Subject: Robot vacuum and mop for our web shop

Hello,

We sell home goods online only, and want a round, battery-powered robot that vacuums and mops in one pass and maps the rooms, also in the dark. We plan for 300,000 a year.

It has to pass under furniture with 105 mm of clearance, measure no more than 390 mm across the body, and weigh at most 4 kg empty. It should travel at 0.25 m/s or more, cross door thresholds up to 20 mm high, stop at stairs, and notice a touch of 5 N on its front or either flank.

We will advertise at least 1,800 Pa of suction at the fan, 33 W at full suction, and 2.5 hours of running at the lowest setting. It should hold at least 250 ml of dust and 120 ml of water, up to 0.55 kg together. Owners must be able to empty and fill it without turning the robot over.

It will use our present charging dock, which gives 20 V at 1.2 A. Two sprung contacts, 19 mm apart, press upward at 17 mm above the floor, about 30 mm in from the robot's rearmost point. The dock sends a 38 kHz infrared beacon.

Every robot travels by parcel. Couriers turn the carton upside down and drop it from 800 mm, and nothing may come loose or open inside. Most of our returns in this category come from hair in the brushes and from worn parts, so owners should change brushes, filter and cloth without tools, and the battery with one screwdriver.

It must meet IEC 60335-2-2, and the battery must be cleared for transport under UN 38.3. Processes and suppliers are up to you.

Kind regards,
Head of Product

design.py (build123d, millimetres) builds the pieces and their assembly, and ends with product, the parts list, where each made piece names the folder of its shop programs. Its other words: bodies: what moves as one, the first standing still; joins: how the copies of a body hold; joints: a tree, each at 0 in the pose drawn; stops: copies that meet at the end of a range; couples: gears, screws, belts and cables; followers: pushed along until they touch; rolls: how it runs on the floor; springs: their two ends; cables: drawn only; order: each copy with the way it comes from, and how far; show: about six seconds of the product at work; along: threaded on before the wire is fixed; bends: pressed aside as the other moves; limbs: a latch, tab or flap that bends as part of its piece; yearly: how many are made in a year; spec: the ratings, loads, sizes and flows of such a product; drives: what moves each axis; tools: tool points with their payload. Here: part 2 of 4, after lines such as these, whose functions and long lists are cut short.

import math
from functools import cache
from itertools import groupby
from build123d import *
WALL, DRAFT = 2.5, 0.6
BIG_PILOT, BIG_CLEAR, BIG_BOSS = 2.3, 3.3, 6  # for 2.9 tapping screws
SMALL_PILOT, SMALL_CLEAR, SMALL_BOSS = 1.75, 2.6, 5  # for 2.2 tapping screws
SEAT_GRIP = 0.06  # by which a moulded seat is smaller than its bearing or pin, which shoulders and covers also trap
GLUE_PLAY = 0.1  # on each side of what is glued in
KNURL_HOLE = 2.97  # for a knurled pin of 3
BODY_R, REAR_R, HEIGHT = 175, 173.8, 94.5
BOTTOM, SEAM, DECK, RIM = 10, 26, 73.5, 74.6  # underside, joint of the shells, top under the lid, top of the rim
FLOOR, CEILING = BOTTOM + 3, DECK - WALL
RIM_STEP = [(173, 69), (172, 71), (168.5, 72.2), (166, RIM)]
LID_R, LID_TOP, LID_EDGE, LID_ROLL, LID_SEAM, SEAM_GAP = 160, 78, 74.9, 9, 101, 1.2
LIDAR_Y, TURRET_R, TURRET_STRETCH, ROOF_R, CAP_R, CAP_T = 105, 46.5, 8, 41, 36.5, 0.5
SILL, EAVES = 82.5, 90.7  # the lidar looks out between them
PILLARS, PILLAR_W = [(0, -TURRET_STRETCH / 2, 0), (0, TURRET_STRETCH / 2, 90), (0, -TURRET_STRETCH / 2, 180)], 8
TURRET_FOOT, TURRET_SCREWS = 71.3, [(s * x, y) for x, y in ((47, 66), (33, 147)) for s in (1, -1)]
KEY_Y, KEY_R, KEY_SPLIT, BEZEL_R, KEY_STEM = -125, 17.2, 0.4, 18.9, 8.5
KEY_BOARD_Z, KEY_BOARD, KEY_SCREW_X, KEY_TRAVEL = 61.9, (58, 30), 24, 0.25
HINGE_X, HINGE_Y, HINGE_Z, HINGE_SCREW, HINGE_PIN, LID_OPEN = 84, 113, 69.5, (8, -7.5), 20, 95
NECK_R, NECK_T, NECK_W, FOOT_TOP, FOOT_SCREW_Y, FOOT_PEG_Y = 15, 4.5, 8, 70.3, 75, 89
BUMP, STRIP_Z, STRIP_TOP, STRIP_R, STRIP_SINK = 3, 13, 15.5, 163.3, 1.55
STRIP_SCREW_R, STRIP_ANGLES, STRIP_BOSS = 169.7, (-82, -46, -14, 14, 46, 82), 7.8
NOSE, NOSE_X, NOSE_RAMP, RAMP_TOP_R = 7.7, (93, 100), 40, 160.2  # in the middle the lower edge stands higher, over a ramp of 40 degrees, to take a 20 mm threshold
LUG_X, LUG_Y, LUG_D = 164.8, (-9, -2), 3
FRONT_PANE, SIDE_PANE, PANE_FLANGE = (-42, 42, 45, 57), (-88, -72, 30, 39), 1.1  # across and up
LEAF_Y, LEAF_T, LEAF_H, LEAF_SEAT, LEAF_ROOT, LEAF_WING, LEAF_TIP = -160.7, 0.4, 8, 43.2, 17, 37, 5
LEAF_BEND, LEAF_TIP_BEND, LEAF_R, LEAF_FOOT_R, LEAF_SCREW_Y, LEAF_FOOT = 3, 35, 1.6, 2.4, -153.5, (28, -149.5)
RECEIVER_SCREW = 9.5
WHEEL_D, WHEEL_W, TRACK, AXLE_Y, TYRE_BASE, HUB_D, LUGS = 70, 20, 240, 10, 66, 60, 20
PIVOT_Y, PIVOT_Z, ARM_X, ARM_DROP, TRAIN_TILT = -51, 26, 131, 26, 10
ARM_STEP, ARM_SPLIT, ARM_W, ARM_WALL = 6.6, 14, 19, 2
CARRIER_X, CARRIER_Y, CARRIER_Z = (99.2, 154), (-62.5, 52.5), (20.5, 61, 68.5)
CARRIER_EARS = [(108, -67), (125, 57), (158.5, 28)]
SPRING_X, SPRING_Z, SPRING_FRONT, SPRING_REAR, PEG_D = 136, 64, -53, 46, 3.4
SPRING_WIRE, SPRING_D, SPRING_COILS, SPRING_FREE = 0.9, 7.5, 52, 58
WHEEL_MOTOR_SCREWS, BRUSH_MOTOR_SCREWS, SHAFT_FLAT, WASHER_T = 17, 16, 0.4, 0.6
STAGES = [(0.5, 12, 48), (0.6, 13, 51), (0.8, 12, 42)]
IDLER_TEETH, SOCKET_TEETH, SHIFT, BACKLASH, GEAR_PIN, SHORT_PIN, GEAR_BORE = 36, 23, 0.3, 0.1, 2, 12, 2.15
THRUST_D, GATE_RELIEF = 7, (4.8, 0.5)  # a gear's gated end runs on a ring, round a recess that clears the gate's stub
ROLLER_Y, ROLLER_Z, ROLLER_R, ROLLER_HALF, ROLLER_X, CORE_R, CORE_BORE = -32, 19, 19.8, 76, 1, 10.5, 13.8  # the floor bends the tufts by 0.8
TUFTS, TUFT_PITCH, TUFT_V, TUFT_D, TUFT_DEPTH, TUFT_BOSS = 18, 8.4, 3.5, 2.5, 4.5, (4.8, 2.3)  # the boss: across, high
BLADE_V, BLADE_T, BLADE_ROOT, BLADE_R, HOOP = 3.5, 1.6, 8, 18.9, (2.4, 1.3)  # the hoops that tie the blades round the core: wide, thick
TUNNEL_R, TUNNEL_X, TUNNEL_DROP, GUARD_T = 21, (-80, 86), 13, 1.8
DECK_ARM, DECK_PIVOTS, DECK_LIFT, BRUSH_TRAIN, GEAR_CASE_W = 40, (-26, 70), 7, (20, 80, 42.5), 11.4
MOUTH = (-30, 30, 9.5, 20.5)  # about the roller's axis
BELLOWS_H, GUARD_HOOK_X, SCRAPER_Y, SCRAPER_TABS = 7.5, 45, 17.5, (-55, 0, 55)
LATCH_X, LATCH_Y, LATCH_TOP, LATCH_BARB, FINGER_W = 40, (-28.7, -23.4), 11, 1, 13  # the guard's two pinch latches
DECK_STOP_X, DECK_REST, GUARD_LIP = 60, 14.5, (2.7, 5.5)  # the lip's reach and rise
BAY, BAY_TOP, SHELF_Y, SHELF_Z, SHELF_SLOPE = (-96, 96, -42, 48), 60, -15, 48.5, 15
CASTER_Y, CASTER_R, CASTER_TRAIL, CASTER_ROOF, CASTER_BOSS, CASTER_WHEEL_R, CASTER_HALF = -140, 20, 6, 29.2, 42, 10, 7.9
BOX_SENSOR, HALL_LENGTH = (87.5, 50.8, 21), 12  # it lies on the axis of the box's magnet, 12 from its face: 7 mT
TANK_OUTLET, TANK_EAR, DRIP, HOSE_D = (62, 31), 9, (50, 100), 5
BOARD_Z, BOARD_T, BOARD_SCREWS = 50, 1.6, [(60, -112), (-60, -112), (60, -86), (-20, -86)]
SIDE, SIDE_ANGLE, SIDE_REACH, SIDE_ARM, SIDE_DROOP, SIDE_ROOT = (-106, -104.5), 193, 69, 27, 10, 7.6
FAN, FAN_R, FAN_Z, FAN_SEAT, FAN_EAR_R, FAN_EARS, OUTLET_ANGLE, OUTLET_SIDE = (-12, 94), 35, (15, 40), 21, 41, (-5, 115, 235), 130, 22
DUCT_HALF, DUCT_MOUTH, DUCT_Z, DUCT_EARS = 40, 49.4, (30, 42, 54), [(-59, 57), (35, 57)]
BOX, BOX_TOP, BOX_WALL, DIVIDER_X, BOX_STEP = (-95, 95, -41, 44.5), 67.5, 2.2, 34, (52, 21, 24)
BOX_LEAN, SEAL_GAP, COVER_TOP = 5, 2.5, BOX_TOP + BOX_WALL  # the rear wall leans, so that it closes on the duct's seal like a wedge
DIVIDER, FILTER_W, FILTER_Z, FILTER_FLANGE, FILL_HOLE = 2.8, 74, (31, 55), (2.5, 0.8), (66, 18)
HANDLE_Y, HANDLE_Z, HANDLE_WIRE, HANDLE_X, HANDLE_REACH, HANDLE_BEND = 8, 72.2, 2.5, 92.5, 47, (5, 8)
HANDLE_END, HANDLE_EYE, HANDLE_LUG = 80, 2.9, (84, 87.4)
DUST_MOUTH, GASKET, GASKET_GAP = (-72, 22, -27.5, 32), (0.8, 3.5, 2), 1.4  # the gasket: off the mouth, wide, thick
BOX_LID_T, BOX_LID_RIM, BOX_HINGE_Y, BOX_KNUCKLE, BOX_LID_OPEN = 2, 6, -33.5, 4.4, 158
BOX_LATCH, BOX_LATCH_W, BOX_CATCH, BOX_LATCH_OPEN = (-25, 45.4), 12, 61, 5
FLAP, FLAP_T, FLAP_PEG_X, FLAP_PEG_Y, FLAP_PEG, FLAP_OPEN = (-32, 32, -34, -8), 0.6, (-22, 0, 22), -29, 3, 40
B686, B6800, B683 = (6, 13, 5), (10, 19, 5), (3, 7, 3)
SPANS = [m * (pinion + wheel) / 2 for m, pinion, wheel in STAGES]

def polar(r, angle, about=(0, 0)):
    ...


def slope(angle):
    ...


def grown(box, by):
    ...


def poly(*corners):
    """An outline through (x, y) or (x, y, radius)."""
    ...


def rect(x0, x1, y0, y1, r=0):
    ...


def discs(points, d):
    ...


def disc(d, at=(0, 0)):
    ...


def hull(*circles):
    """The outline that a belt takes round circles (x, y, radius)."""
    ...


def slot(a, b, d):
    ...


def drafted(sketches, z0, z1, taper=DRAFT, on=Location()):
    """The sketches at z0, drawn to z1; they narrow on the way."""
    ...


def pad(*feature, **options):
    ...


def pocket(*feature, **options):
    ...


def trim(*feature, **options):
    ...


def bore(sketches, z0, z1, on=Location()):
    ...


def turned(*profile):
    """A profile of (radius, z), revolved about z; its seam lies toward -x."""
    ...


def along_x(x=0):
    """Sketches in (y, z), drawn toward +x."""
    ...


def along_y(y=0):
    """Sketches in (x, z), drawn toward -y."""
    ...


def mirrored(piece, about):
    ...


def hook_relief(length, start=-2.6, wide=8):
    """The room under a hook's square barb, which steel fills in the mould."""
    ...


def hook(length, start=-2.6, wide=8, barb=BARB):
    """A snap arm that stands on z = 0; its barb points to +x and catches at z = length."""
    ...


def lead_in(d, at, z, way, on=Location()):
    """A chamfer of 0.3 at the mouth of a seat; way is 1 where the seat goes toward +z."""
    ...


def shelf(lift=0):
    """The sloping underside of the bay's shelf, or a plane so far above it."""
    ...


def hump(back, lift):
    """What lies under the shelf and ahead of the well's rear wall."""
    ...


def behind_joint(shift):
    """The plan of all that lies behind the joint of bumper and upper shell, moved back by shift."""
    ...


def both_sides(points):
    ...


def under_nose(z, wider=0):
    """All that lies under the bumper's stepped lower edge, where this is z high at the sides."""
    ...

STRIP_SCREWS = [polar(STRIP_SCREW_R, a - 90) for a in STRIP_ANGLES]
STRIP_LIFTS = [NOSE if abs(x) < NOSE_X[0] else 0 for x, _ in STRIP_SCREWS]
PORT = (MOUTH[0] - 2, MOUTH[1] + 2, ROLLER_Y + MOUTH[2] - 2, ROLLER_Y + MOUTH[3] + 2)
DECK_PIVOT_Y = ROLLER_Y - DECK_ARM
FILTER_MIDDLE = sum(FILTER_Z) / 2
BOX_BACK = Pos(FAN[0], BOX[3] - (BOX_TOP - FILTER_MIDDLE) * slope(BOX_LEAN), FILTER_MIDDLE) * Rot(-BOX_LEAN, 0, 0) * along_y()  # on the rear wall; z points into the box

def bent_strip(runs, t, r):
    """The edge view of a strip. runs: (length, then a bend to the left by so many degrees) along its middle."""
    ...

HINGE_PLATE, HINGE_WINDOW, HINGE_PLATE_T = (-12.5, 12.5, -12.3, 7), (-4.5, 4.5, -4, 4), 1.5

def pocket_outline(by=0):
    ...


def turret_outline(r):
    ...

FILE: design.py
def make_hinge_arm():
    """A gooseneck about its pin."""
    top, spoke = FOOT_TOP - HINGE_Z, 180 + LID_OPEN
    with BuildSketch() as outline:
        Circle(NECK_R + NECK_T)
        Circle(NECK_R, mode=Mode.SUBTRACT)
        add(poly((-30, top), (-30, -30), polar(30, spoke), (0, 0), (0, top)), mode=Mode.INTERSECT)
        add(Rot(0, 0, spoke) * rect(0, 30, -1.5, NECK_T - 1.5) & disc(2 * (NECK_R + NECK_T)))  # its leading face is the stop
        Circle(3.3)
        add(rect(FOOT_SCREW_Y - HINGE_Y - 3.5, -NECK_R - 1, top - NECK_T, top))
        for corner in (polar(NECK_R, spoke - 6), (-NECK_R - NECK_T, top - NECK_T)):
            fillet(outline.vertices().sort_by_distance((*corner, 0))[0], 1.5)
    with BuildPart() as arm:
        pad(outline.sketch, 0, NECK_W / 2)
        pad(outline.sketch, 0, -NECK_W / 2)
        bore(disc(3.2), -NECK_W, NECK_W)
        bore(disc(SMALL_CLEAR, (FOOT_SCREW_Y - HINGE_Y, 0)), -5, 5, on=along_y())
        bore(disc(2.2, (FOOT_PEG_Y - HINGE_Y, 0)), -5, 2.8 - top, on=along_y())
    return arm.part


def make_hinge_plate():
    """Holds the pin in its groove, and stops the open lid.."""
    with BuildPart() as plate:
        pad(rect(*HINGE_PLATE, 1.5), 0, HINGE_PLATE_T, 0)
        bore([rect(*HINGE_WINDOW, 0.5), discs(both_sides([HINGE_SCREW]), SMALL_CLEAR)], 0, HINGE_PLATE_T)
    return plate.part


# ---- Turret and keys

def oval(*profile):
    """A profile of (radius, z), carried round the turret's oval."""
    with BuildPart() as body:
        half = revolve(Plane.XZ * poly(*profile), Axis.Z, 180, mode=Mode.PRIVATE)
        add([Pos(0, LIDAR_Y) * Rot(0, 0, a) * Pos(0, TURRET_STRETCH / 2) * half for a in (0, 180)])
        pad([poly(*profile), poly(*[(-r, z) for r, z in profile])], -TURRET_STRETCH / 2, TURRET_STRETCH / 2, 0, on=along_y(LIDAR_Y))
    return body.part


@cache
def turret_room():
    return oval((0, TURRET_FOOT), (TURRET_R - 2.1, TURRET_FOOT), (TURRET_R - 2.3, 79.4), (ROOF_R + 0.7, 81), (ROOF_R + 0.6, SILL), (ROOF_R, EAVES), (ROOF_R - 2, EAVES), (ROOF_R - 2.6, HEIGHT - 2.5), (0, HEIGHT - 2.5))


def make_turret_cover():
    with BuildPart() as turret:
        pad(pocket_outline(-0.7), TURRET_FOOT, DECK, 0)  # flange
        add(oval((0, DECK), (TURRET_R, DECK), (TURRET_R - 0.2, 80.6), (TURRET_R - 3, SILL), (0, SILL)))
        add(oval((0, EAVES), (ROOF_R, EAVES), (ROOF_R - 0.3, HEIGHT - 1.2), (ROOF_R - 1.8, HEIGHT), (CAP_R + 0.2, HEIGHT), (CAP_R + 0.2, HEIGHT - CAP_T), (0, HEIGHT - CAP_T)))
        pillar = poly((ROOF_R - 1, SILL - 1), (ROOF_R + 3.2, SILL - 1), (ROOF_R + 2.2, HEIGHT - 2.6), (ROOF_R - 1, HEIGHT - 1.6))
        for x, y, way in PILLARS:
            at = Pos(x, LIDAR_Y + y) * Rot(0, 0, way)
            add(drafted(pillar, -PILLAR_W, PILLAR_W, 0, on=at * along_y())[0] & drafted(rect(30, 50, -PILLAR_W / 2, PILLAR_W / 2), SILL - 1, HEIGHT, on=at)[0])
        add(turret_room(), mode=Mode.SUBTRACT)
        bore(discs(TURRET_SCREWS, SMALL_CLEAR), TURRET_FOOT, DECK)
    return turret.part


def make_turret_cap():
    with BuildPart() as cap:
        pad(Pos(0, -LIDAR_Y) * turret_outline(CAP_R), 0, CAP_T, 0)
    return cap.part


KEY_FLANGE, TACT_H = CEILING - 1.5, 5


def make_key():
    """One half of the round key, about the key's centre; z = 0 is the underside of its flange."""
    top, half = LID_TOP - KEY_FLANGE, lambda r, y: disc(2 * r) & rect(-30, 30, y, 30)
    with BuildPart() as key:
        pad(half(KEY_R, KEY_SPLIT / 2), 0, top)
        chamfer(key.edges().group_by(Axis.Z)[-1], 0.3)
        pad(half(KEY_R + 1.2, 1), 0, 1.2, 0)  # 0.3 under the deck, so that no tolerance keeps the switch pressed
        pocket(half(KEY_R - 1.5, KEY_SPLIT / 2 + 1.5), 0, top - 1.6)
        pad(disc(3, (0, KEY_STEM)), top - 1.6, KEY_BOARD_Z + BOARD_T + TACT_H - KEY_FLANGE)
    return key.part


# ---- Bumper

BUMPER_OUT, BUMPER_IN = [(BODY_R, STRIP_TOP), (BODY_R - 0.9, 69)], [(BODY_R - WALL, STRIP_TOP), (BODY_R - 0.9 - WALL, 68.6)]


@cache
def bumper_room():
    return turned((0, STRIP_TOP), *BUMPER_IN, (167.5, 70.2), (165.2, RIM - 2), (0, RIM - 2))


def pane_opening(front, by=0, taper=DRAFT):
    if front:
        return drafted(rect(*grown(FRONT_PANE, by), 3), 0, -20, taper, on=along_y(-178))[0]
    return drafted(rect(*grown(SIDE_PANE, by), 2), 0, 26, taper, on=along_x(-166))[0]


def make_bumper():
    with BuildPart() as bumper:
        add(turned((158.5, STRIP_TOP), *BUMPER_OUT, (172.8, 71), *RIM_STEP[2:], (158.5, RIM)))
        add(bumper_room(), mode=Mode.SUBTRACT)
        pocket(behind_joint(-BUMP / 2 - 0.1), RIM + 1, STRIP_TOP - 1)
        add(under_nose(STRIP_TOP), mode=Mode.SUBTRACT)
        for p, a, lift in zip(STRIP_SCREWS, STRIP_ANGLES, STRIP_LIFTS):
            foot = Pos(0, 0, STRIP_TOP + lift)
            pad(hull((*p, SMALL_BOSS / 2), (*polar(BODY_R - 2, a - 90), 1)), STRIP_BOSS, 0, on=foot)
            bore(disc(SMALL_PILOT, p), 0, STRIP_BOSS - 1.5, on=foot)
        add([pane_opening(True), pane_opening(False)], mode=Mode.SUBTRACT)
    return bumper.part


def behind_panes():
    (r0, z0), (r1, z1) = BUMPER_IN
    return turned((0, z0), (r0 - PANE_FLANGE, z0), (r1 - PANE_FLANGE, z1), (0, z1))


def pane(front):
    """A tinted pane, flush outside, with a flange behind the bumper's wall.."""
    with BuildPart() as window:
        add(turned(*BUMPER_IN, *BUMPER_OUT[::-1]) & pane_opening(front, -0.2, 0))
        add(turned(*BUMPER_IN, *[(r - PANE_FLANGE, z) for r, z in BUMPER_IN[::-1]]) & pane_opening(front, 2, 0))
    return window.part


def make_front_window():
    return pane(True)


def make_wall_window():
    return pane(False)


def make_bumper_strip():
    """Closes the bumper from below."""
    with BuildPart() as strip:
        add(turned((STRIP_R + 0.12, STRIP_Z), (BODY_R - 0.25, STRIP_Z), (BODY_R - 0.13, STRIP_TOP + NOSE), (STRIP_R, STRIP_TOP + NOSE)))
        add(under_nose(STRIP_TOP).fuse(*drafted(disc(400), STRIP_Z, STRIP_TOP, 0)), mode=Mode.INTERSECT)
        add(under_nose(STRIP_Z, -1), mode=Mode.SUBTRACT)
        bore(behind_joint(-BUMP / 2 - 0.1), STRIP_Z, STRIP_TOP)
        pad([slot(*[(s * LUG_X, y) for y in LUG_Y], LUG_D - 0.06) for s in (1, -1)], STRIP_TOP, STRIP_TOP + 2.8, 0)
        for p, lift in zip(STRIP_SCREWS, STRIP_LIFTS):
            bore(disc(4.8, p), STRIP_Z + lift, STRIP_Z + lift + STRIP_SINK)
            bore(disc(SMALL_CLEAR + 0.3, p), STRIP_Z + lift, STRIP_TOP + lift)
    return strip.part


LEAF_RUNS = [(LEAF_ROOT, -LEAF_BEND), (LEAF_WING, LEAF_TIP_BEND), (LEAF_TIP, 0)]
LEAF_FOOT_RUNS = [(1, -90), (LEAF_FOOT[1] - LEAF_Y - LEAF_FOOT_R, 0)]


def make_bumper_spring():
    """A twin leaf on a foot. Its middle's rear face is y = 0, and the top edge of the blade z = 0.."""
    with BuildPart() as leaf:
        pad(Pos(0, -LEAF_T / 2) * bent_strip(LEAF_RUNS, LEAF_T, LEAF_R), -LEAF_H, 0, 0)
        mirror(about=Plane.YZ)
        pad(Pos(-LEAF_T / 2, 0) * Rot(0, 0, 90) * bent_strip(LEAF_FOOT_RUNS, LEAF_T, LEAF_FOOT_R), -LEAF_FOOT[0] / 2, LEAF_FOOT[0] / 2, 0, on=along_x())
        bore(discs(both_sides([(RECEIVER_SCREW, LEAF_SCREW_Y - LEAF_Y)]), SMALL_CLEAR), 1, 5)
    return leaf.part


# ---- Gears

@cache
def teeth(module, count, pinion):
    """Involute teeth of 20 degrees. A pinion has a tooth toward +x, a wheel a gap toward -x."""
    shift, pitch = SHIFT if pinion else -SHIFT, module * count / 2
    base, root, tip = pitch * math.cos(math.radians(20)), pitch + module * (shift - 1.25), pitch + module * (shift + (0.85 if pinion else 1))
    involute = lambda r: math.tan(math.acos(base / r)) - math.acos(base / r)
    thick = module * (math.pi / 2 + 2 * shift * slope(20)) - BACKLASH / 2
    half = lambda r: math.degrees(thick / (2 * pitch) + involute(pitch) - involute(max(r, base)))
    low, step, edges = max(root, base), 360 / count, []
    for k in range(count):
        mid = k * step + (0 if pinion else 180 + step / 2)
        at = lambda r, side, mid=mid: polar(r, mid + side * half(r))
        for side in (-1, 1):
            edges.append(Edge.make_three_point_arc(at(low, side), at((low + tip) / 2, side), at(tip, side)))
            if root < base:
                edges.append(Edge.make_line(at(root, side), at(low, side)))
        edges += [Edge.make_line(at(tip, -1), at(tip, 1)), Edge.make_line(at(root, 1), at(root, -1, mid + step))]
    return Face(Wire(edges))


def d_cut(d):
    return disc(d) & rect(-d, d / 2 - SHAFT_FLAT, -d, d)


def motor_pinion(shaft):
    with BuildPart() as pinion:
        pad(teeth(*STAGES[0][:2], True), 0, 3.6, 0)
        bore(d_cut(shaft - 0.04), 0, 3.6)
    return pinion.part


def make_wheel_pinion():
    return motor_pinion(2)


def make_brush_pinion():
    return motor_pinion(2.3)


def make_first_gear():
    with BuildPart() as gear:
        pad(teeth(STAGES[0][0], STAGES[0][2], False), 0, 3, 0)
        pocket(disc(19.5), 3, 1.6)
        pad(teeth(*STAGES[1][:2], True), 1.6, 7.5, 0)
        pad(disc(4.6), 7.5, 7.8, 0)
        pad(disc(THRUST_D), 0, -0.3, 0)
        bore(disc(GEAR_BORE), -1, 8)
    return gear.part


def make_second_gear():
    with BuildPart() as gear:
        pad(teeth(STAGES[1][0], STAGES[1][2], False), 0, 4, 0)
        pocket(disc(24.5), 4, 2)
        pad(teeth(*STAGES[2][:2], True), -3.5, -10.2, 0)
        pad(disc(11.8), 0, -3.5)
        pocket(disc(8.6) - disc(5.1), 2, -1.6)
        pad(disc(5), 2, 4.3)
        pad(disc(THRUST_D), -10.2, -10.4, 0)
        bore(disc(GEAR_BORE), -11, 5)
    return gear.part


def make_output_gear():
    with BuildPart() as gear:
        pad(teeth(STAGES[2][0], STAGES[2][2], False), 0, 6, 0)
        pocket(disc(26), 6, 2.4)
        pad(disc(10), 2.4, 7)
        pad(disc(8), 0, -1.2)
        bore(disc(4.95), -2, 7)
    return gear.part


def make_idler_gear():
    with BuildPart() as gear:
        pad(teeth(STAGES[1][0], IDLER_TEETH, False), 0, 4, 0)
        pocket(disc(15.8), 4, 2)
        pad(disc(4.6), 0, -0.3, 0)
        pad(disc(THRUST_D), 2, 4.3, 0)
        bore(disc(GEAR_BORE), -1, 5)
    return gear.part


def make_socket_gear():
    """Its hub runs in a 6800 bearing and takes the roller's square end."""
    with BuildPart() as gear:
        pad(teeth(STAGES[1][0], SOCKET_TEETH, True), 0, 4, 0)
        pad(disc(12), 0, -0.8, 10)
        pad(disc(10.04), -0.8, -3.7, 0)
        pad(disc(10.04), -3.7, -6.8, 1.5)
        pad(disc(8), 4, 4.4, 0)
        pocket(rect(-2.55, 2.55, -2.55, 2.55), -6.8, 2.4)
    return gear.part


# ---- Wheel module. Arm and cover: origin on the pivot, x to the rear, y up, z outboard

AXLE = (AXLE_Y - PIVOT_Y, WHEEL_D / 2 - PIVOT_Z)
GEAR_2, GEAR_1, MOTOR = (polar(sum(SPANS[k:]), 180 - TRAIN_TILT, AXLE) for k in (2, 1, 0))
LEVER = (SPRING_FRONT - PIVOT_Y, SPRING_Z - PIVOT_Z)
LEVER_R, LEVER_FACE, PEG_TIP, NIB = PEG_D / 2 + 0.15, SPRING_X - ARM_X + 4.4, SPRING_X - ARM_X - 2.2, (2.2, 2.4, 1.3)  # the nib keeps the hook on the peg: reach, width, thickness
ARM_EARS = [(polar(23.4, 0, AXLE), polar(21.4, 0, AXLE)), (polar(22, 90, GEAR_2), polar(19.6, 90, GEAR_2)), ((32, -11.6), (31.5, -8.6))]
ARM_BEARINGS = (-10.5, -4)
MOTOR_SCREWS = [polar(WHEEL_MOTOR_SCREWS / 2, a - TRAIN_TILT, MOTOR) for a in (90, 270)]


def arm_outline(by=0):
    return hull((0, 0, 4.2 + by), (*AXLE, 20.8 + by), (*GEAR_2, 18.8 + by), (*MOTOR, 13.5 + by))


def arm_ears():
    return [slot(a, b, SMALL_BOSS) for a, b in ARM_EARS]


def nib_relief():
    """The room over the nib of the spring's peg, which steel fills in the mould."""
    (x, y), half = LEVER, NIB[1] / 2 + 0.25
    return drafted(rect(x - 8, x - PEG_D / 2 + 0.25, y - half, y + half), ARM_SPLIT, PEG_TIP + NIB[2])[0]


@cache
def make_left_arm():
    with BuildPart() as arm:
        pad(arm_ears(), ARM_SPLIT, LEVER_FACE)
        pad(arm_outline(), ARM_SPLIT, ARM_STEP)
        pad(hull((*LEVER, LEVER_R), (LEVER[0] + 5.5, LEVER[1] - 9, 3.3)), ARM_SPLIT, LEVER_FACE)
        pad(hull((*AXLE, 20.4), (*GEAR_2, 9)), ARM_STEP, 0)
        pad(disc(PEG_D, LEVER), LEVER_FACE, PEG_TIP, 0)  # the spring's peg
        pad(slot(LEVER, (LEVER[0] - NIB[0], LEVER[1]), NIB[1]), PEG_TIP, PEG_TIP + NIB[2], 0)
        add(nib_relief(), mode=Mode.SUBTRACT)
        pad(disc(17.4, AXLE), 0, ARM_BEARINGS[0])
        pad(disc(5, GEAR_1), ARM_STEP, -3.5)
        pad(disc(5, GEAR_2), 0, -3.5)
        pocket(arm_outline(-ARM_WALL), ARM_SPLIT, ARM_STEP + ARM_WALL)
        pocket(hull((*AXLE, 18.4), (*GEAR_2, 7)), ARM_STEP + ARM_WALL, ARM_WALL)
        pad(disc(8.2), ARM_STEP, CARRIER_X[0] + 2.5 - ARM_X)  # pivot tube
        pad(disc(7.6), ARM_STEP, ARM_SPLIT)
        bore(disc(4.2), -31, ARM_SPLIT)
        pocket(disc(5.2), ARM_SPLIT, -24.5)
        # Seats of two 686 bearings, gear pins, motor pilot and screws
        bore(disc(B686[1] - SEAT_GRIP, AXLE), ARM_BEARINGS[0], ARM_BEARINGS[0] + 5)
        bore(disc(B686[1] - SEAT_GRIP, AXLE), ARM_BEARINGS[1], ARM_WALL)
        bore(disc(11, AXLE), ARM_BEARINGS[0], 0)
        lead_in(B686[1], AXLE, ARM_BEARINGS[0], 1)
        lead_in(B686[1], AXLE, ARM_WALL, -1)
        bore(discs([GEAR_1, GEAR_2], GEAR_PIN), -2, ARM_SPLIT)
        for at, face in ((GEAR_1, ARM_STEP + ARM_WALL), (GEAR_2, ARM_WALL)):
            bore(disc(GATE_RELIEF[0], at), face - GATE_RELIEF[1], face)
        bore([disc(6.5, MOTOR), discs(MOTOR_SCREWS, 2.8)], ARM_STEP, ARM_STEP + ARM_WALL)
        bore(discs([a for a, _ in ARM_EARS], SMALL_PILOT), 0, ARM_SPLIT)
    return arm.part


@cache
def make_left_arm_cover():
    with BuildPart() as cover:
        pad(arm_ears(), ARM_SPLIT, ARM_SPLIT + 2)
        pad(arm_outline(), ARM_SPLIT, ARM_W)
        pocket(arm_outline(-ARM_WALL), ARM_SPLIT, ARM_W - ARM_WALL)
        pad(disc(7.6), ARM_SPLIT, ARM_W + 0.9)
        bore(disc(4.2), ARM_SPLIT, ARM_W + 1)
        bore(discs([GEAR_1, GEAR_2], GEAR_PIN + 0.05), ARM_SPLIT, ARM_W - 0.9)
        bore(discs([a for a, _ in ARM_EARS], SMALL_CLEAR), ARM_SPLIT, ARM_W)
    return cover.part


def make_right_arm():
    return mirrored(make_left_arm(), Plane.XY)


def make_right_arm_cover():
    return mirrored(make_left_arm_cover(), Plane.XY)


@cache
def carrier_room():
    (x0, x1), (y0, y1), (low, step, top) = CARRIER_X, CARRIER_Y, CARRIER_Z
    with BuildPart() as room:
        pad(rect(x0 + 2, x1 - WALL, y0 + WALL, y1 - WALL, 2), low, step - 2)
        trim(rect(x0, x1, y0, y1), low, top, 0)
        pad(rect(x0 + 9.5, x1 - WALL, y0 + WALL, y1 - WALL, 2), low, top - WALL)
    return room.part


@cache
def make_left_carrier():
    (x0, x1), (y0, y1), (low, step, top) = CARRIER_X, CARRIER_Y, CARRIER_Z
    dropped = polar(math.hypot(*LEVER), math.degrees(math.atan2(LEVER[1], LEVER[0])) - ARM_DROP, (PIVOT_Y, PIVOT_Z))
    with BuildPart() as carrier:
        pad([slot(p, (min(p[0], x1 - WALL), max(min(p[1], y1 - WALL), y0 + WALL)), 7.5) for p in CARRIER_EARS], low, low + 2, 0)
        pad(rect(x0, x1, y0, y1, 4), low, step)  # leads lie on this step
        pad(rect(x0 + 7.5, x1, y0, y1, 4), low, top)
        add(carrier_room(), mode=Mode.SUBTRACT)
        # Windows for the tyre, the spring and the motor's lead
        bore([rect(109.2, SPRING_X + 4.4, -9, 29, 1), rect(SPRING_X - 4.4, SPRING_X + 4.4, -57.5, SPRING_REAR - 1, 1)], top - WALL, top)
        bore(rect(x0 + 2.8, x0 + 7, -30, -18, 1), step - 2, step)
        pad(disc(PEG_D, (SPRING_X, SPRING_REAR)), top - WALL, SPRING_Z - 4)
        # Stops for the arm, pushed home and dropped
        pad(rect(ARM_X + ARM_SPLIT - 3, ARM_X + ARM_SPLIT + 3, AXLE_Y, AXLE_Y + 2), top - WALL, WHEEL_D / 2 + 20.87)
        pad(rect(SPRING_X + 4.6, ARM_X + ARM_SPLIT + 3, dropped[0] + LEVER_R + 0.15, dropped[0] + LEVER_R + 2.4), top - WALL, dropped[1] - 0.3)
        bore(discs(CARRIER_EARS, BIG_CLEAR), low, low + 2)
        bore(disc(4 - SEAT_GRIP, (PIVOT_Y, PIVOT_Z)), x0 - 1, x1 + 1, on=along_x())
    return carrier.part


def make_right_carrier():
    return mirrored(make_left_carrier(), Plane.YZ)


HUB_NOSE = ARM_X + ARM_BEARINGS[0] - (TRACK - WHEEL_W) / 2
AXLE_STEPS = (1.2, HUB_NOSE + 11.4, HUB_NOSE + 19.5)  # under the head, end of the 6 mm shank, tip


@cache
def make_wheel_hub():
    """A dish; z = 0 is its flat inboard face."""
    with BuildPart() as hub:
        pad(disc(HUB_D + 0.4), WHEEL_W, 0)
        pocket(disc(HUB_D - 3.6), WHEEL_W, 2)
        pad([Rot(0, 0, a) * rect(5, HUB_D / 2 - 1.2, -0.7, 0.7) for a in range(0, 360, 60)], 2, 8)
        pad(disc(12), 2, HUB_NOSE - 1)
        pad(disc(8), HUB_NOSE - 1, HUB_NOSE, 0)
        bore(disc(5.95), 0, HUB_NOSE)
        pocket(disc(6.06), HUB_NOSE, 5.6)
        bore(disc(9.3), 0, AXLE_STEPS[0])
    return hub.part


def make_tyre():
    """Two rows of staggered lugs."""
    step, half = 360 / LUGS, WHEEL_W / 2
    with BuildSketch() as tread:
        Circle(TYRE_BASE / 2)
        with PolarLocations(0, LUGS):
            add(poly((TYRE_BASE / 2 - 1, -3.7), (WHEEL_D / 2 + 0.2, -2.5), (WHEEL_D / 2 + 0.2, 2.5), (TYRE_BASE / 2 - 1, 3.7)))
        Circle(WHEEL_D / 2, mode=Mode.INTERSECT)
    with BuildPart() as tyre:
        pad(Rot(0, 0, -90) * tread.sketch, half, 0)
        pad(Rot(0, 0, step / 2 - 90) * tread.sketch, half, WHEEL_W)
        pocket(disc(HUB_D + 0.4), WHEEL_W, 0)
    return tyre.part


AXLE_PROFILE = [(0, 0), (4.2, 0), (4.5, 0.3), (4.5, AXLE_STEPS[0]), (3, AXLE_STEPS[0]), (3, AXLE_STEPS[1] - 0.9), (2.5, AXLE_STEPS[1]),
                (2.5, AXLE_STEPS[2] - 0.3), (2.2, AXLE_STEPS[2]), (0, AXLE_STEPS[2])]


def make_axle():
    """Knurled under the head for the hub, and at the tip for the output gear."""
    with BuildPart() as axle:
        add(turned(*AXLE_PROFILE))
    return axle.part


SPRING_ENDS = (SPRING_FRONT + PEG_D / 2 + 0.3, SPRING_REAR - PEG_D / 2 - 0.4)


def make_wheel_spring():
    with BuildPart() as spring:
        pad(disc(SPRING_D), 0, SPRING_ENDS[1] - SPRING_ENDS[0], 0)
        bore(disc(SPRING_D - 2 * SPRING_WIRE), 0, SPRING_ENDS[1] - SPRING_ENDS[0])
    return spring.part


# ---- Caster

FORK_SKIRT, FORK_TOP = 12.8, CASTER_ROOF - 1.2
FORK_RAMP = Plane((0, -3, 5.5), (1, 0, 0), (0, slope(45), 1))  # lifts the roller to the edge of a threshold


def make_caster_fork():
    """About its swivel; z = 0 is the floor."""
    r, w = CASTER_R - 1.4, CASTER_HALF + 0.3
    with BuildPart() as fork:
        pad(rect(-w - 2, w + 2, -19, 19), FORK_TOP - 1, 5.5)
        pocket([rect(-w, w, -5.6, 20, 1), rect(-w, w, -20, -7.2, 1)], 5.5, FORK_TOP)
        add(turned((0, 5), (r - 1.1, 5), (r - 1, FORK_SKIRT), (r - 1.2, 23.5), (r - 3.6, FORK_TOP - 1), (0, FORK_TOP - 1)), mode=Mode.INTERSECT)
        add(turned((r - 1.8, FORK_SKIRT), (r, FORK_SKIRT), (r - 0.4, 24), (r - 3, FORK_TOP), (4.5, FORK_TOP), (4.5, CASTER_ROOF), (0, CASTER_ROOF), (0, 21), (3.7, 21), (3.8, FORK_TOP - 1.8), (r - 4, FORK_TOP - 1.8), (r - 2.2, 23.3)))
        bore(disc(3.55), 20, CASTER_ROOF)
        split(bisect_by=FORK_RAMP, keep=Keep.TOP)
        bore(disc(KNURL_HOLE, (CASTER_TRAIL, CASTER_WHEEL_R)), -12, 12, on=along_x())
    return fork.part


def make_caster_roller_half():
    r, w = CASTER_WHEEL_R, CASTER_HALF
    with BuildPart() as half:
        add(turned((1.6, 0), (3.2, 0), (3.3, w - 1.8), (r - 3.6, w - 1.8), (r - 1.9, 2.4), (r - 1.8, 0), (r, 0), (r - 0.05, 3, 9), (r - 2.8, w, 1), (1.6, w)))
        for outer, end in ((r - 1.6, 5.2), (r - 1.95, -1.5)):  # three ribs reach into the other half
            pad([Rot(0, 0, a) * rect(r - 3.1, outer, -0.6, 0.6) for a in (-70, 0, 70)], 0, end, 0)
    return half.part

STEM_STEPS = (CASTER_ROOF - CASTER_BOSS, 21.3 - CASTER_BOSS)  # end of the 4 mm shank, tip
STEM_PROFILE = [(0, 1.4), (3.2, 1.4), (3.5, 1.1), (3.5, 0), (2, 0), (2, STEM_STEPS[0] + 0.2), (1.8, STEM_STEPS[0] - 0.2),
                (1.8, STEM_STEPS[1] + 0.3), (1.5, STEM_STEPS[1]), (0, STEM_STEPS[1])]


def make_caster_stem():
    """z = 0 is the underside of its head."""
    with BuildPart() as stem:
        add(turned(*STEM_PROFILE))
    return stem.part


def pin_profile(length, tip=3):
    """A 3 mm pin with a small flat head; z = 0 is the underside of the head. A thinner tip begins behind the seat of a 683 bearing."""
    step = [(1.5, 0.4 - B683[2]), (tip / 2, -B683[2])] if tip < 3 else []
    return [(0, 0.8), (1.9, 0.8), (2.1, 0.6), (2.1, 0), (1.5, 0), *step, (tip / 2, 0.3 - length), (tip / 2 - 0.3, -length), (0, -length)]


CASTER_PIN, ROLLER_PIN, ROLLER_PIN_TIP = 20, 12, 2.6


def make_caster_pin():
    """Knurled under the head."""
    with BuildPart() as pin:
        add(turned(*pin_profile(CASTER_PIN)))
    return pin.part


# ---- Brush deck. Origin on the roller's axis; the gear case's frame has x forward, y up and z outboard

GEAR_CASE = Plane((TUNNEL_X[0], 0, 0), (0, -1, 0), (-1, 0, 0)).location
BRUSH_SPANS = [STAGES[1][0] * (SOCKET_TEETH + IDLER_TEETH) / 2, STAGES[1][0] * (IDLER_TEETH + STAGES[1][1]) / 2, SPANS[0]]
IDLER = polar(BRUSH_SPANS[0], BRUSH_TRAIN[0])
BRUSH_GEAR = polar(BRUSH_SPANS[1], BRUSH_TRAIN[1], IDLER)
BRUSH_MOTOR = polar(BRUSH_SPANS[2], BRUSH_TRAIN[2], BRUSH_GEAR)
BRUSH_SCREWS = [polar(BRUSH_MOTOR_SCREWS / 2, BRUSH_TRAIN[2] + a, BRUSH_MOTOR) for a in (90, 270)]
CASE_EARS = [polar(16.4, -74, IDLER), polar(15.4, 150), polar(16, 75, BRUSH_MOTOR)]
ON_DECK = Pos(0, ROLLER_Y, ROLLER_Z)
HOOK_Y = TUNNEL_R + 3
GUARD_HOOKS = [Pos(s * GUARD_HOOK_X, HOOK_Y, -TUNNEL_DROP) * Rot(0, 0, -90) for s in (1, -1)]


def on_deck(plane):
    return Plane(plane.origin - ON_DECK.position, plane.x_dir, plane.z_dir)


def case_outline(by=0):
    return hull((0, 0, 12.6 + by), (*IDLER, 13.8 + by), (*BRUSH_GEAR, 15.4 + by), (*BRUSH_MOTOR, 13.4 + by))


def case_ears():
    inward = lambda p, c: polar(2.4, math.degrees(math.atan2(c[1] - p[1], c[0] - p[0])), p)
    return [slot(p, inward(p, c), SMALL_BOSS) for p, c in zip(CASE_EARS, (IDLER, (0, 0), BRUSH_MOTOR))]


def tunnel(r, x0, x1, inside):
    """A half round over walls with draft, outside or inside."""
    with BuildPart() as body:
        pad(disc(2 * r) & rect(-r, r, 0, r), x0 - 1, x1 + 1, 0, on=along_x())
        trim(rect(x0, x1, -r - 2, r + 2), 0, r + 1)
        lean = TUNNEL_DROP * slope(DRAFT)
        if inside:
            pad(rect(*grown((x0, x1, -r, r), lean)), -TUNNEL_DROP, 0)
        else:
            pad(rect(x0, x1, -r, r), 0, -TUNNEL_DROP)
    return body.part


@cache
def deck_room():
    with BuildPart() as room:
        add(tunnel(TUNNEL_R, TUNNEL_X[0] + 0.5, TUNNEL_X[1], True))
        add(drafted(rect(*MOUTH, 2), 2, 35)[0].split(on_deck(shelf(-BELLOWS_H)), Keep.BOTTOM))
        pad(hull((0, 0, 6.1), (0, -TUNNEL_DROP - 1, 6.4)), TUNNEL_X[1] - 1, TUNNEL_X[1] + 2.5, 0, on=along_x())  # seat of the end cap
    return room.part


def make_brush_deck():
    x0, x1 = TUNNEL_X
    r = TUNNEL_R + 2
    lifted = Rot(DECK_LIFT, 0, 0)
    tip = (lifted * Pos(0, DECK_ARM + 1, 27)).position + (0, DECK_PIVOT_Y, ROLLER_Z)
    stop = 27 + (SHELF_Z - (tip.Y - SHELF_Y) * slope(SHELF_SLOPE) - tip.Z) * 1.04
    with BuildPart() as deck:
        # Floor of the gear case: flat outboard, drafted from the parting inboard
        pad([case_outline(), *case_ears()], 2, -1, 0, on=GEAR_CASE)
        for end in (50, -20):
            add(drafted(rect(x0 - 9, x0 + 9, -70, 70), 0, end, 0)[0].cut(*drafted(rect(x0 - 20, x0 + 0.62, -80, 80), 0, end)), mode=Mode.SUBTRACT)
        add(tunnel(r, x0 - 3, x1 + 2, False).split(Plane.YZ.offset(x0 - 2), Keep.TOP))
        add(drafted(rect(*grown(MOUTH, 2), 3.2), 0, 35)[0].split(on_deck(shelf(-BELLOWS_H)), Keep.BOTTOM))
        # Catches of the guard: at the rear between cheeks that locate it along the roller, in front for its latches
        catch = [(-6, r - 1), (6, r - 1), (6, HOOK_Y + 1.3), (4.2, HOOK_Y + 1.3), (4.2, HOOK_Y - 0.2), (-4.2, HOOK_Y - 0.2), (-4.2, HOOK_Y + 1.3), (-6, HOOK_Y + 1.3)]
        pad([Pos(s * GUARD_HOOK_X, 0) * poly(*catch) for s in (1, -1)], 0, -TUNNEL_DROP)
        pad([rect(s * (LATCH_X + 0.25), s * (LATCH_X + 3.5), LATCH_Y[0], 1 - r) for s in (1, -1)], 0, -4.5)
        pad(rect(DECK_STOP_X - 4, DECK_STOP_X + 4, -1, 1), TUNNEL_R + 1, stop)
        # Two arms with the pivot stubs
        arms = [rect(x - 1.5, x + 1.5, -DECK_ARM - 3.5, -r + 2.5) for x in DECK_PIVOTS]
        pad(arms, 0, 4.5)
        pad(arms, 0, DECK_REST - ROLLER_Z)
        for x in DECK_PIVOTS:
            pad(disc(4.9, (-DECK_ARM, 0)), x - 4.4, x + 4.4, 0, on=along_x())
        add(deck_room(), mode=Mode.SUBTRACT)
        # Gear case
        pad([case_outline(), *case_ears()], 2, GEAR_CASE_W, on=GEAR_CASE)
        pocket(case_outline(-1.8), GEAR_CASE_W, 2, on=GEAR_CASE)
        pad(disc(23), 2, 6, on=GEAR_CASE)
        pad(disc(4.2, IDLER), 2, 6.4, on=GEAR_CASE)
        pad(disc(THRUST_D + 0.6, BRUSH_GEAR), 2, 3, on=GEAR_CASE)
        bore(disc(GATE_RELIEF[0], BRUSH_GEAR), 3 - GATE_RELIEF[1], 3, on=GEAR_CASE)
        bore(disc(28.4, BRUSH_MOTOR), -2, 0, on=GEAR_CASE)  # flat seat of the motor
        bore(disc(B6800[1] - SEAT_GRIP), 1, 7, on=GEAR_CASE)
        lead_in(B6800[1], (0, 0), 6, -1, on=GEAR_CASE)
        bore([disc(16.5), disc(10.1, BRUSH_MOTOR), discs(BRUSH_SCREWS, 2.8)], -1, 2, on=GEAR_CASE)
        bore(discs([IDLER, BRUSH_GEAR], GEAR_PIN), 0.8, 7, on=GEAR_CASE)
        bore(discs(CASE_EARS, SMALL_PILOT), 2, GEAR_CASE_W, on=GEAR_CASE)
    return deck.part


def make_gear_cover():
    with BuildPart() as cover:
        pad([case_outline(-0.1), *case_ears()], 0, 1.8, 0)
        pad(discs([IDLER, BRUSH_GEAR, BRUSH_MOTOR], 6), 1.8, 2.8, 0)
        way = math.degrees(math.atan2(BRUSH_GEAR[1] - IDLER[1], BRUSH_GEAR[0] - IDLER[0]))
        seat = slot(polar(0.15, way, BRUSH_GEAR), polar(-0.15, way, BRUSH_GEAR), GEAR_PIN + 0.05)  # takes up the scatter between the two pins
        bore([disc(GEAR_PIN + 0.05, IDLER), seat, disc(3.2, BRUSH_MOTOR)], 0, 1.5)
        bore(discs([IDLER, (0, 0)], GATE_RELIEF[0]), 0, GATE_RELIEF[1])
        bore(discs(CASE_EARS, SMALL_CLEAR), 0, 2)
    return cover.part


GUARD_RAMP = [(-HOOK_Y - 2, -TUNNEL_DROP - GUARD_T), (-HOOK_Y - 2 - GUARD_LIP[0], -TUNNEL_DROP - GUARD_T + GUARD_LIP[1])]


def latch_room(s):
    """What is open round a latch's free leg: the inside of its U, and the room under its barb, where the finger goes."""
    x, low = LATCH_X, -TUNNEL_DROP - GUARD_T
    inside = [(x - 5.9, low), (x - 1.7, low), (x - 2.1, LATCH_TOP - 2, 1.2), (x - 5.6, LATCH_TOP - 2, 1.2)]
    under = [(x - 0.2, low), (x + FINGER_W, low), (x + FINGER_W - 0.2, 0.05), (x, 0.05)]
    plan = drafted(rect(-70, 70, LATCH_Y[0] - 3, LATCH_Y[1] + 0.8), low, LATCH_TOP)[0]
    return [room & plan for room in drafted([poly(*[(s * u, *rest) for u, *rest in side][::s]) for side in (inside, under)], 0, 40, 0, on=along_y())]


def make_brush_guard():
    """Hooks on at the rear. In front it has two latches, each a U whose free leg is pinched toward the other."""
    x0, x1, y = TUNNEL_X[0] - 2, TUNNEL_X[1] + 6.3, HOOK_Y + 2
    top, u = -TUNNEL_DROP, LATCH_X
    latch = [(u - 8.4, top - GUARD_T), (u, top - GUARD_T), (u, 0.05), (u + LATCH_BARB, 0.05), (u + LATCH_BARB, 0.7), (u - 0.05, 3.4), (u - 0.2, LATCH_TOP, 2.5), (u - 8, LATCH_TOP, 2.5)]
    with BuildPart() as guard:
        pad(poly((x0, -y + 5), (x0 + 5, -y), (x1 - 5, -y), (x1, -y + 5), (x1, y, 2), (x0, y, 2)), top - GUARD_T, top, 0)
        # A lip in front lifts the deck over rugs and thresholds
        (y0, low), (y1, high) = GUARD_RAMP
        pad(poly((y0, low), (y1, high), (y1 + 1.4, high), (y0 + 0.5, top), (y0 + 0.5, low)), x0 + 5, x1 - 5, 0, on=along_x())
        bore([poly((x - s, top), (x + s, top), (x + s * 6, top + 5), (x - s, top + 5)) for x, s in ((x0 + 5, 1), (x1 - 5, -1))], 20, 32, on=along_y())
        bore(rect(ROLLER_X - ROLLER_HALF - 1, ROLLER_X + ROLLER_HALF + 1, -15.6, 15.6, 3), top - GUARD_T, top)
        bore([rect(x - 8, x + 8, SCRAPER_Y, SCRAPER_Y + 1.5) for x in SCRAPER_TABS], top - GUARD_T, top)
        add([at * hook_relief(TUNNEL_DROP + 0.05) for at in GUARD_HOOKS], mode=Mode.SUBTRACT)
        add([at * hook(TUNNEL_DROP + 0.05) for at in GUARD_HOOKS])
        # The latches stand on the lip's slope; their free legs end 1.8 above the sole
        bore([rect(s * (u - 5.8), s * (u + 1), LATCH_Y[0] - 1, LATCH_Y[1] + 0.8) for s in (1, -1)], low, high)
        plan = drafted(poly((y0, low), (y1, high), (y1 + 0.3, LATCH_TOP), (LATCH_Y[1] - 0.3, LATCH_TOP), (LATCH_Y[1], top), (LATCH_Y[1], low)), -70, 70, 0, on=along_x())[0]
        for s in (1, -1):
            add(drafted(poly(*[(s * x, *rest) for x, *rest in latch][::s]), 0, 40, 0, on=along_y())[0] & plan)
            add(latch_room(s), mode=Mode.SUBTRACT)
            bore(rect(s * (u - 3), s * (u + 1), LATCH_Y[0], LATCH_Y[1] + 0.5), low, top)
        pad(poly((-5.8, top), (5.8, top), (2, -6.05), (-2, -6.05)), TUNNEL_X[1] + 0.2, TUNNEL_X[1] + 2, 0, on=along_x())  # carries the end cap
        pad(rect(x1 - 2, x1, -5, 5), top, 0)  # holds it in
    return guard.part


SCRAPER_T, SCRAPER_H = 1.5, 3.5


def scraper_corners():
    barb = [(8, 0), (8, GUARD_T), (8.7, GUARD_T), (7.5, GUARD_T + 2)]
    tabs = [(x + s * u, v) for x in SCRAPER_TABS[::-1] for s in (1, -1) for u, v in barb[::s]]
    return [(-ROLLER_HALF, -SCRAPER_H), (ROLLER_HALF, -SCRAPER_H), (ROLLER_HALF, 0), *tabs, (-ROLLER_HALF, 0)]


def make_scraper():
    with BuildPart() as lip:
        pad(poly(*scraper_corners()), 0, SCRAPER_T, 0)
    return lip.part


# A cuff and one soft fold, outside and inside: bulge, and height over the shelf
BELLOWS_FOOT, BELLOWS_TOP = -BELLOWS_H - 2.4, WALL + 1.6
BELLOWS_OUT = [(1.2, BELLOWS_FOOT), (1.2, -6.7), (3.2, -5.2), (3.6, -4), (3.2, -2.7), (0, 0), (0, WALL)]
BELLOWS_IN = [(0.2, BELLOWS_FOOT), (-0.55, -9.2), (-0.55, -BELLOWS_H - 0.1), (-1.5, 0.05 - BELLOWS_H), (-1.5, -6.7), (0.8, -6.1), (2.5, -4.8), (2.8, -4), (2.5, -3.2), (-1.2, -0.1), (-1.2, BELLOWS_TOP)]


def bellows_ring(by, lift):
    x0, x1, y0, y1 = grown(PORT, by)
    lean = math.cos(math.radians(SHELF_SLOPE))
    return shelf(lift) * rect(x0, x1, (y0 - SHELF_Y) / lean, (y1 - SHELF_Y) / lean, 3.2 + by).face()


def bellows_room():
    return loft([bellows_ring(*s) for s in BELLOWS_IN], ruled=True, mode=Mode.PRIVATE)


def make_bellows():
    """Its cuff is stretched over the deck's neck, and it hangs in the shelf by its flange and its fold."""
    with BuildPart() as bellows:
        loft([bellows_ring(*s) for s in BELLOWS_OUT], ruled=True)
        loft([bellows_ring(2.5, WALL), bellows_ring(2.5, BELLOWS_TOP)], ruled=True)
        add(bellows_room(), mode=Mode.SUBTRACT)
    return bellows.part


# ---- Roller. Its axis is z

def chevron(t):
    """The plan of a blade, in (y, z)."""
    line = [(BLADE_V, -ROLLER_HALF + 1), (-BLADE_V, 0), (BLADE_V, ROLLER_HALF - 1)]
    return poly(*[(y + t / 2, z) for y, z in line], *[(y - t / 2, z) for y, z in line[::-1]])


def tuft_frames():
    """The floor of each tuft's hole, in two chevrons; z points outward."""
    along = [(k - (TUFTS - 1) / 2) * TUFT_PITCH for k in range(TUFTS)]
    places = [(TUFT_V * (2 * abs(z) / along[-1] - 1), z) for z in along]
    return [Rot(0, 0, row) * Pos(math.sqrt(CORE_R ** 2 - y * y) + TUFT_BOSS[1] - TUFT_DEPTH, y, z) * Rot(0, 90, 0) for row in (90, 270) for y, z in places]


@cache
def grooved_core():
    with BuildPart() as core:
        pad(disc(2 * CORE_R), -ROLLER_HALF, ROLLER_HALF, 0)
        for turn in (0, 180):
            bore(chevron(BLADE_T), BLADE_ROOT, CORE_R + 1, on=Rot(0, 0, turn) * along_x())
    return core.part


def make_roller_core():
    with BuildPart() as core:
        add(grooved_core())
        add([s for at in tuft_frames() for s in drafted(disc(TUFT_BOSS[0]), 0.2, TUFT_DEPTH, on=at)])
        for end in (1, -1):
            pocket(disc(CORE_BORE), end * ROLLER_HALF, end * 1.2)
        add([s for at in tuft_frames() for s in drafted(disc(TUFT_D), 0, TUFT_DEPTH, 0, on=at)], mode=Mode.SUBTRACT)
    return core.part


def make_roller_blade():
    """Both blades and three hoops, moulded over the core in one shot."""
    (wide, thick), last = HOOP, (TUFTS / 2 - 1) * TUFT_PITCH
    with BuildPart() as blades:
        for turn in (0, 180):
            pad(chevron(BLADE_T + 0.3), BLADE_ROOT, ROLLER_R, on=Rot(0, 0, turn) * along_x())
        trim(disc(2 * BLADE_R), -ROLLER_HALF, ROLLER_HALF, 0)
        for z in (-last, 0, last):
            add(turned((CORE_R - 1, z - wide / 2 - 0.2), (CORE_R + thick, z - wide / 2 + 0.2), (CORE_R + thick, z + wide / 2 - 0.2), (CORE_R - 1, z + wide / 2 + 0.2)))
        add(grooved_core(), mode=Mode.SUBTRACT)
    return blades.part


def roller_plug():
    """z = 0 lies on the core's end."""
    with BuildPart() as plug:
        pad(disc(2 * CORE_R + 3), 0, 2)
        pad(disc(CORE_BORE + 0.05), 0, -8)
        pocket(disc(CORE_BORE - 3.6), -8, 0)
    return plug.part


def make_drive_plug():
    with BuildPart() as plug:
        add(roller_plug())
        pad(disc(9), 2, ROLLER_X - ROLLER_HALF - TUNNEL_X[0] - 0.2)
        pad(rect(-2.45, 2.45, -2.45, 2.45), 2, 9.8)
        pocket(disc(2.6), 0, 8.4)
    return plug.part


def make_idle_plug():
    with BuildPart() as plug:
        add(roller_plug())
        pad(disc(6), 0, -6.5)
        pad(disc(5.6), 2, 4.5, 15)
        bore(disc(ROLLER_PIN_TIP - 0.04), -5, 5)
        lead_in(ROLLER_PIN_TIP - 0.04, (0, 0), 4.5, -1)
    return plug.part


def make_roller_pin():
    """Knurled on its thinner tip, which the bearing passes freely; its head holds the bearing on the idle plug."""
    with BuildPart() as pin:
        add(turned(*pin_profile(ROLLER_PIN, ROLLER_PIN_TIP)))
    return pin.part


def make_end_cap():
    """Seats a 683 bearing; z = 0 is its mouth."""
    seat = (B683[1] - SEAT_GRIP) / 2
    with BuildPart() as cap:
        add(turned((seat, 0.3), (seat + 0.3, 0), (6, 0), (5.9, 8.5), (4.2, 8.5), (4.2, 6.5), (0, 6.5), (0, 4.8), (2.8, 4.8), (2.8, 3), (seat, 3)))
    return cap.part


# ---- Side brush

def side_arm(angle):
    """The frame at the end of an arm; z runs outward along it."""
    return Rot(0, 0, angle) * Pos(SIDE_ARM, 0, SIDE_ROOT - SIDE_ARM * slope(SIDE_DROOP)) * Rot(0, 90 + SIDE_DROOP, 0)


def side_brush_blank():
    with BuildPart() as hub:
        for a in (0, 120, 240):
            pad(disc(4.6), 0, -SIDE_ARM + 8, 0, on=side_arm(a))
        add(turned((0, 2.8), (7.5, 2.8), (9.6, 4.2), (10, 6), (9.8, 9.4), (0, 9.4)))
        add(turned((5, 4.8), (7.8, 4.8), (8, 10), (4.9, 10)), mode=Mode.SUBTRACT)
        pocket(rect(-2.42, 2.42, -2.42, 2.42), 9.4, 4.4)  # stretches over the square of 5
    return hub.part


def make_side_brush():
    """Hub and three arms, about its axis."""
    with BuildPart() as hub:
        add(side_brush_blank())
        add([s for a in (0, 120, 240) for s in drafted(disc(TUFT_D), 1, -8, 0, on=side_arm(a))], mode=Mode.SUBTRACT)
    return hub.part


# ---- Duct, box and mop

def duct_outline(by=0, mouth=DUCT_MOUTH):
    x, y, half, r = *FAN, DUCT_HALF + by, 25 + by
    return poly((x - half, mouth), (x + half, mouth), (x + half, y - 22, 20), (x + r - 6, y + r, 16 + by), (x - r + 6, y + r, 16 + by), (x - half, y - 22, 20))


def duct_side(lift):
    low, high, top = DUCT_Z
    knee = FAN[1] - FAN_R - 2
    return drafted(poly((40, low + lift), (knee - 6 - lift / 2, low + lift), (knee - lift / 2, high + lift), (130, high + lift), (130, top + 1), (40, top + 1)), -70, 70, 0, on=along_x())[0]


@cache
def duct_room():
    return drafted(duct_outline(-2, DUCT_MOUTH - 3), DUCT_Z[2], DUCT_Z[0])[0] & duct_side(2)


def make_duct():
    top = DUCT_Z[2]
    with BuildPart() as duct:
        add(drafted(duct_outline(), top, DUCT_Z[0])[0] & duct_side(0))
        pad([slot((x, y), (x + math.copysign(7, FAN[0] - x), y), 7.5) for x, y in DUCT_EARS], top - 2, top, 0)
        add(duct_room(), mode=Mode.SUBTRACT)
        bore([disc(32, FAN)], DUCT_Z[1], DUCT_Z[1] + 2)
        bore(discs(DUCT_EARS, BIG_CLEAR), top - 2, top)
    return duct.part


def make_duct_cover():
    with BuildPart() as cover:
        pad(duct_outline(), 0, 1.8, 0)
        pad([rect(FAN[0] + s * (DUCT_HALF - 2.1), FAN[0] + s * (DUCT_HALF - 3.5), DUCT_MOUTH + 1, DUCT_MOUTH + 16) for s in (1, -1)], 0, -1.5, 0)  # locate it for welding
        pad(rect(FAN[0] - 5, FAN[0] + 5, FAN[1] + 21.5, FAN[1] + 22.9), 0, -1.5, 0)
    return cover.part


FILTER_SEAL = ((-DUCT_HALF - 1, DUCT_HALF + 1, -14, 14), 4.5, 3.5)  # outline, width of its rim, thickness
FAN_SEAL, EXHAUST_FOAM, BATTERY_PAD = (44, 32, 3), (30, 27, 10), (30, 20, 2)


def make_duct_mouth():
    """A frame on the duct's end. Its face leans as the box's wall does, and backs the whole seal."""
    box, rim, _ = FILTER_SEAL
    end = Pos(FAN[0], DUCT_MOUTH, FILTER_MIDDLE) * along_y()
    with BuildPart() as frame:
        add(drafted(rect(*box, 2), 0, 10, on=end)[0].split(Plane(BOX_BACK).offset(-SEAL_GAP), Keep.BOTTOM))
        add(drafted(rect(*grown(box, -2.6), 1), 0, 10, on=end)[0].split(Plane(BOX_BACK).offset(-SEAL_GAP - 2), Keep.BOTTOM), mode=Mode.SUBTRACT)
        pocket(rect(*grown(box, -rim), 1), 0, 10, on=end)
    return frame.part


def make_filter_seal():
    box, rim, t = FILTER_SEAL
    with BuildPart() as seal:
        pad(rect(*box, 2), 0, t, 0)
        bore(rect(*grown(box, -rim), 1), 0, t)
    return seal.part


def make_fan_seal():
    with BuildPart() as seal:
        pad(disc(FAN_SEAL[0]), 0, FAN_SEAL[2], 0)
        bore(disc(FAN_SEAL[1]), 0, FAN_SEAL[2])
    return seal.part


def foam_block(w, h, t):
    with BuildPart() as block:
        pad(rect(-w / 2, w / 2, -h / 2, h / 2, 1), 0, t, 0)
    return block.part


def make_exhaust_foam():
    return foam_block(*EXHAUST_FOAM)


def make_battery_pad():
    return foam_block(*BATTERY_PAD)


BOX_FLOOR = WALL + 1.3  # over the shelf's underside
BOX_LID_Z = COVER_TOP + GASKET_GAP
BOX_HINGE = (BOX_HINGE_Y, BOX_LID_Z + BOX_LID_T / 2)
BOX_LID_X = grown(DUST_MOUTH, BOX_LID_RIM)[:2]
BOX_KNUCKLES = [(x + s * 0.3, x + s * 7) for x, s in zip(BOX_LID_X, (-1, 1))]
BOX_HOOK = Pos(*BOX_LATCH, BOX_LID_Z) * Rot(0, 0, -90) * Rot(180, 0, 0)
BOX_MAGNET_Y = 37.4
FLAP_SEAT = shelf(BOX_FLOOR + BOX_WALL)
FLAP_PEG_TOP = FLAP_SEAT.origin.Z + (SHELF_Y - FLAP_PEG_Y) * slope(SHELF_SLOPE) + 1.5
FILTER_BOX = (-FILTER_W / 2, FILTER_W / 2, FILTER_Z[0] - FILTER_MIDDLE, FILTER_Z[1] - FILTER_MIDDLE)


def box_body(by):
    """The box's outside, or its inside so far within."""
    (x, y, z), (x0, x1, y0, _) = BOX_STEP, grown(BOX, -by)
    with BuildPart() as body:
        pad(rect(x0, x1, y0, 60), BOX_TOP, FLOOR + by)
        split(bisect_by=Plane(BOX_BACK).offset(by), keep=Keep.TOP)
        fillet(body.edges().filter_by(lambda edge: abs((edge % 0).Z) > 0.9), 4.5 - by)
        add(hump(WALL + 0.8 + by, BOX_FLOOR + by), mode=Mode.SUBTRACT)
        pocket(rect(x - by, 120, y - by, 70, 2 + by), FLOOR, z + by)  # clears the tank's socket
    return body.part


@cache
def box_room():
    return box_body(BOX_WALL)


def make_box():
    """Dust on the right of the divider, water on the left."""
    (x, y), step, (flange, deep) = BOX_LATCH, BOX_STEP[2], FILTER_FLANGE
    with BuildPart() as box:
        add(box_body(0))
        add(box_room().cut(*drafted(rect(DIVIDER_X - DIVIDER / 2, DIVIDER_X + DIVIDER / 2, -60, 60), FLOOR, BOX_TOP)), mode=Mode.SUBTRACT)
        # Seat of the valve, and cradle of the magnet
        pad(disc(10.6, TANK_OUTLET), step + BOX_WALL, step + 5)
        bore(disc(7 + 2 * GLUE_PLAY, TANK_OUTLET), step, step + 5)
        pad(rect(BOX_SENSOR[0] - 4.3, BOX_SENSOR[0] + 4.3, BOX_MAGNET_Y - 1.8, BOX_MAGNET_Y + 2.4), step, step - 6.2)
        pocket(rect(BOX_SENSOR[0] - 3.15, BOX_SENSOR[0] + 3.15, BOX_MAGNET_Y - 0.07, BOX_MAGNET_Y + 5), step - 6.2, step)
        # Inlet, with the pegs of its flap
        pocket(rect(FLAP[0] + 2.2, FLAP[1] - 2.2, *grown(PORT, -1)[2:], 2), SHELF_Z + 10, SHELF_Z)
        pad(discs([(u, FLAP_PEG_Y) for u in FLAP_PEG_X], FLAP_PEG), FLAP_PEG_TOP - 2.5, FLAP_PEG_TOP, 0)
        # Window, with a recess in which the filter's flange lies flush; catch of the lid
        pocket(rect(*grown(FILTER_BOX, flange + 0.45), 3.4), -1, deep, 8, on=BOX_BACK)
        pocket(rect(*grown(FILTER_BOX, 0.35), 2.3), 0, BOX_WALL + 0.4, 7, on=BOX_BACK)
        pad(poly((y - 3, BOX_CATCH), (y - 0.2, BOX_CATCH + 0.03), (y - 0.2, BOX_CATCH + 1.2), (y - 1.9, BOX_CATCH + 3.6), (y - 3, BOX_CATCH + 3.6)), x - BOX_LATCH_W / 2, x + BOX_LATCH_W / 2, 0, on=along_x())
    return box.part


def tank_outline(by):
    near, far = DIVIDER_X + DIVIDER / 2 - (BOX_TOP - FLOOR) * slope(DRAFT) - by, BOX[1] - BOX_WALL + by
    (_, _, y0, y1), r = grown(BOX, by - BOX_WALL), max(4.5 - BOX_WALL + by, 0.5)
    return poly((near, y0), (far, y0, r), (far, y1, r), (near, y1))


def eye(y, z, r):
    """The side view of a lug on the box's cover."""
    return poly((y - r - 0.4, BOX_TOP + 1), (y + r + 0.4, BOX_TOP + 1), (y + r, z + r, r - 0.3), (y - r, z + r, r - 0.3))


def make_tank_cover():
    """Is welded on all the box's walls and on its divider. It closes the tank, and carries the handle and the dust room's lid."""
    lugs = [(s * HANDLE_LUG[0], s * HANDLE_LUG[1]) for s in (1, -1)]
    with BuildPart() as cover:
        pad(rect(*BOX, 4.5), BOX_TOP, COVER_TOP, 0)
        pad(tank_outline(-0.3), BOX_TOP, BOX_TOP - 2.5, 0)  # locates it for welding
        bore(tank_outline(-1.6), BOX_TOP - 3, BOX_TOP)
        pad(rect(FLAP[0] + 6, FLAP[1] - 6, FLAP_PEG_Y - 0.8, FLAP_PEG_Y + 0.8), BOX_TOP, FLAP_PEG_TOP + 0.15)  # keeps the flap on its pegs
        bore([rect(*DUST_MOUTH, 5), disc(14, FILL_HOLE)], BOX_TOP, COVER_TOP)
        for (y, z), r, spans, d in (((HANDLE_Y, HANDLE_Z), 2.8, lugs, HANDLE_EYE), (BOX_HINGE, BOX_KNUCKLE / 2 + 0.2, BOX_KNUCKLES, GEAR_PIN + GLUE_PLAY)):
            for x0, x1 in spans:
                add(drafted(eye(y, z, r), x0, x1, 0, on=along_x())[0] & drafted(rect(x0, x1, y - 5, y + 5), COVER_TOP, z + 5)[0])
                bore(disc(d, (y, z)), x0, x1, on=along_x())
        pad([rect(x - 1, x + 1, BOX[2] + 0.5, BOX[2] + 3.5) for x in (-60, 60)], COVER_TOP, HANDLE_Z - HANDLE_WIRE / 2, 0)  # the handle rests on these
    return cover.part
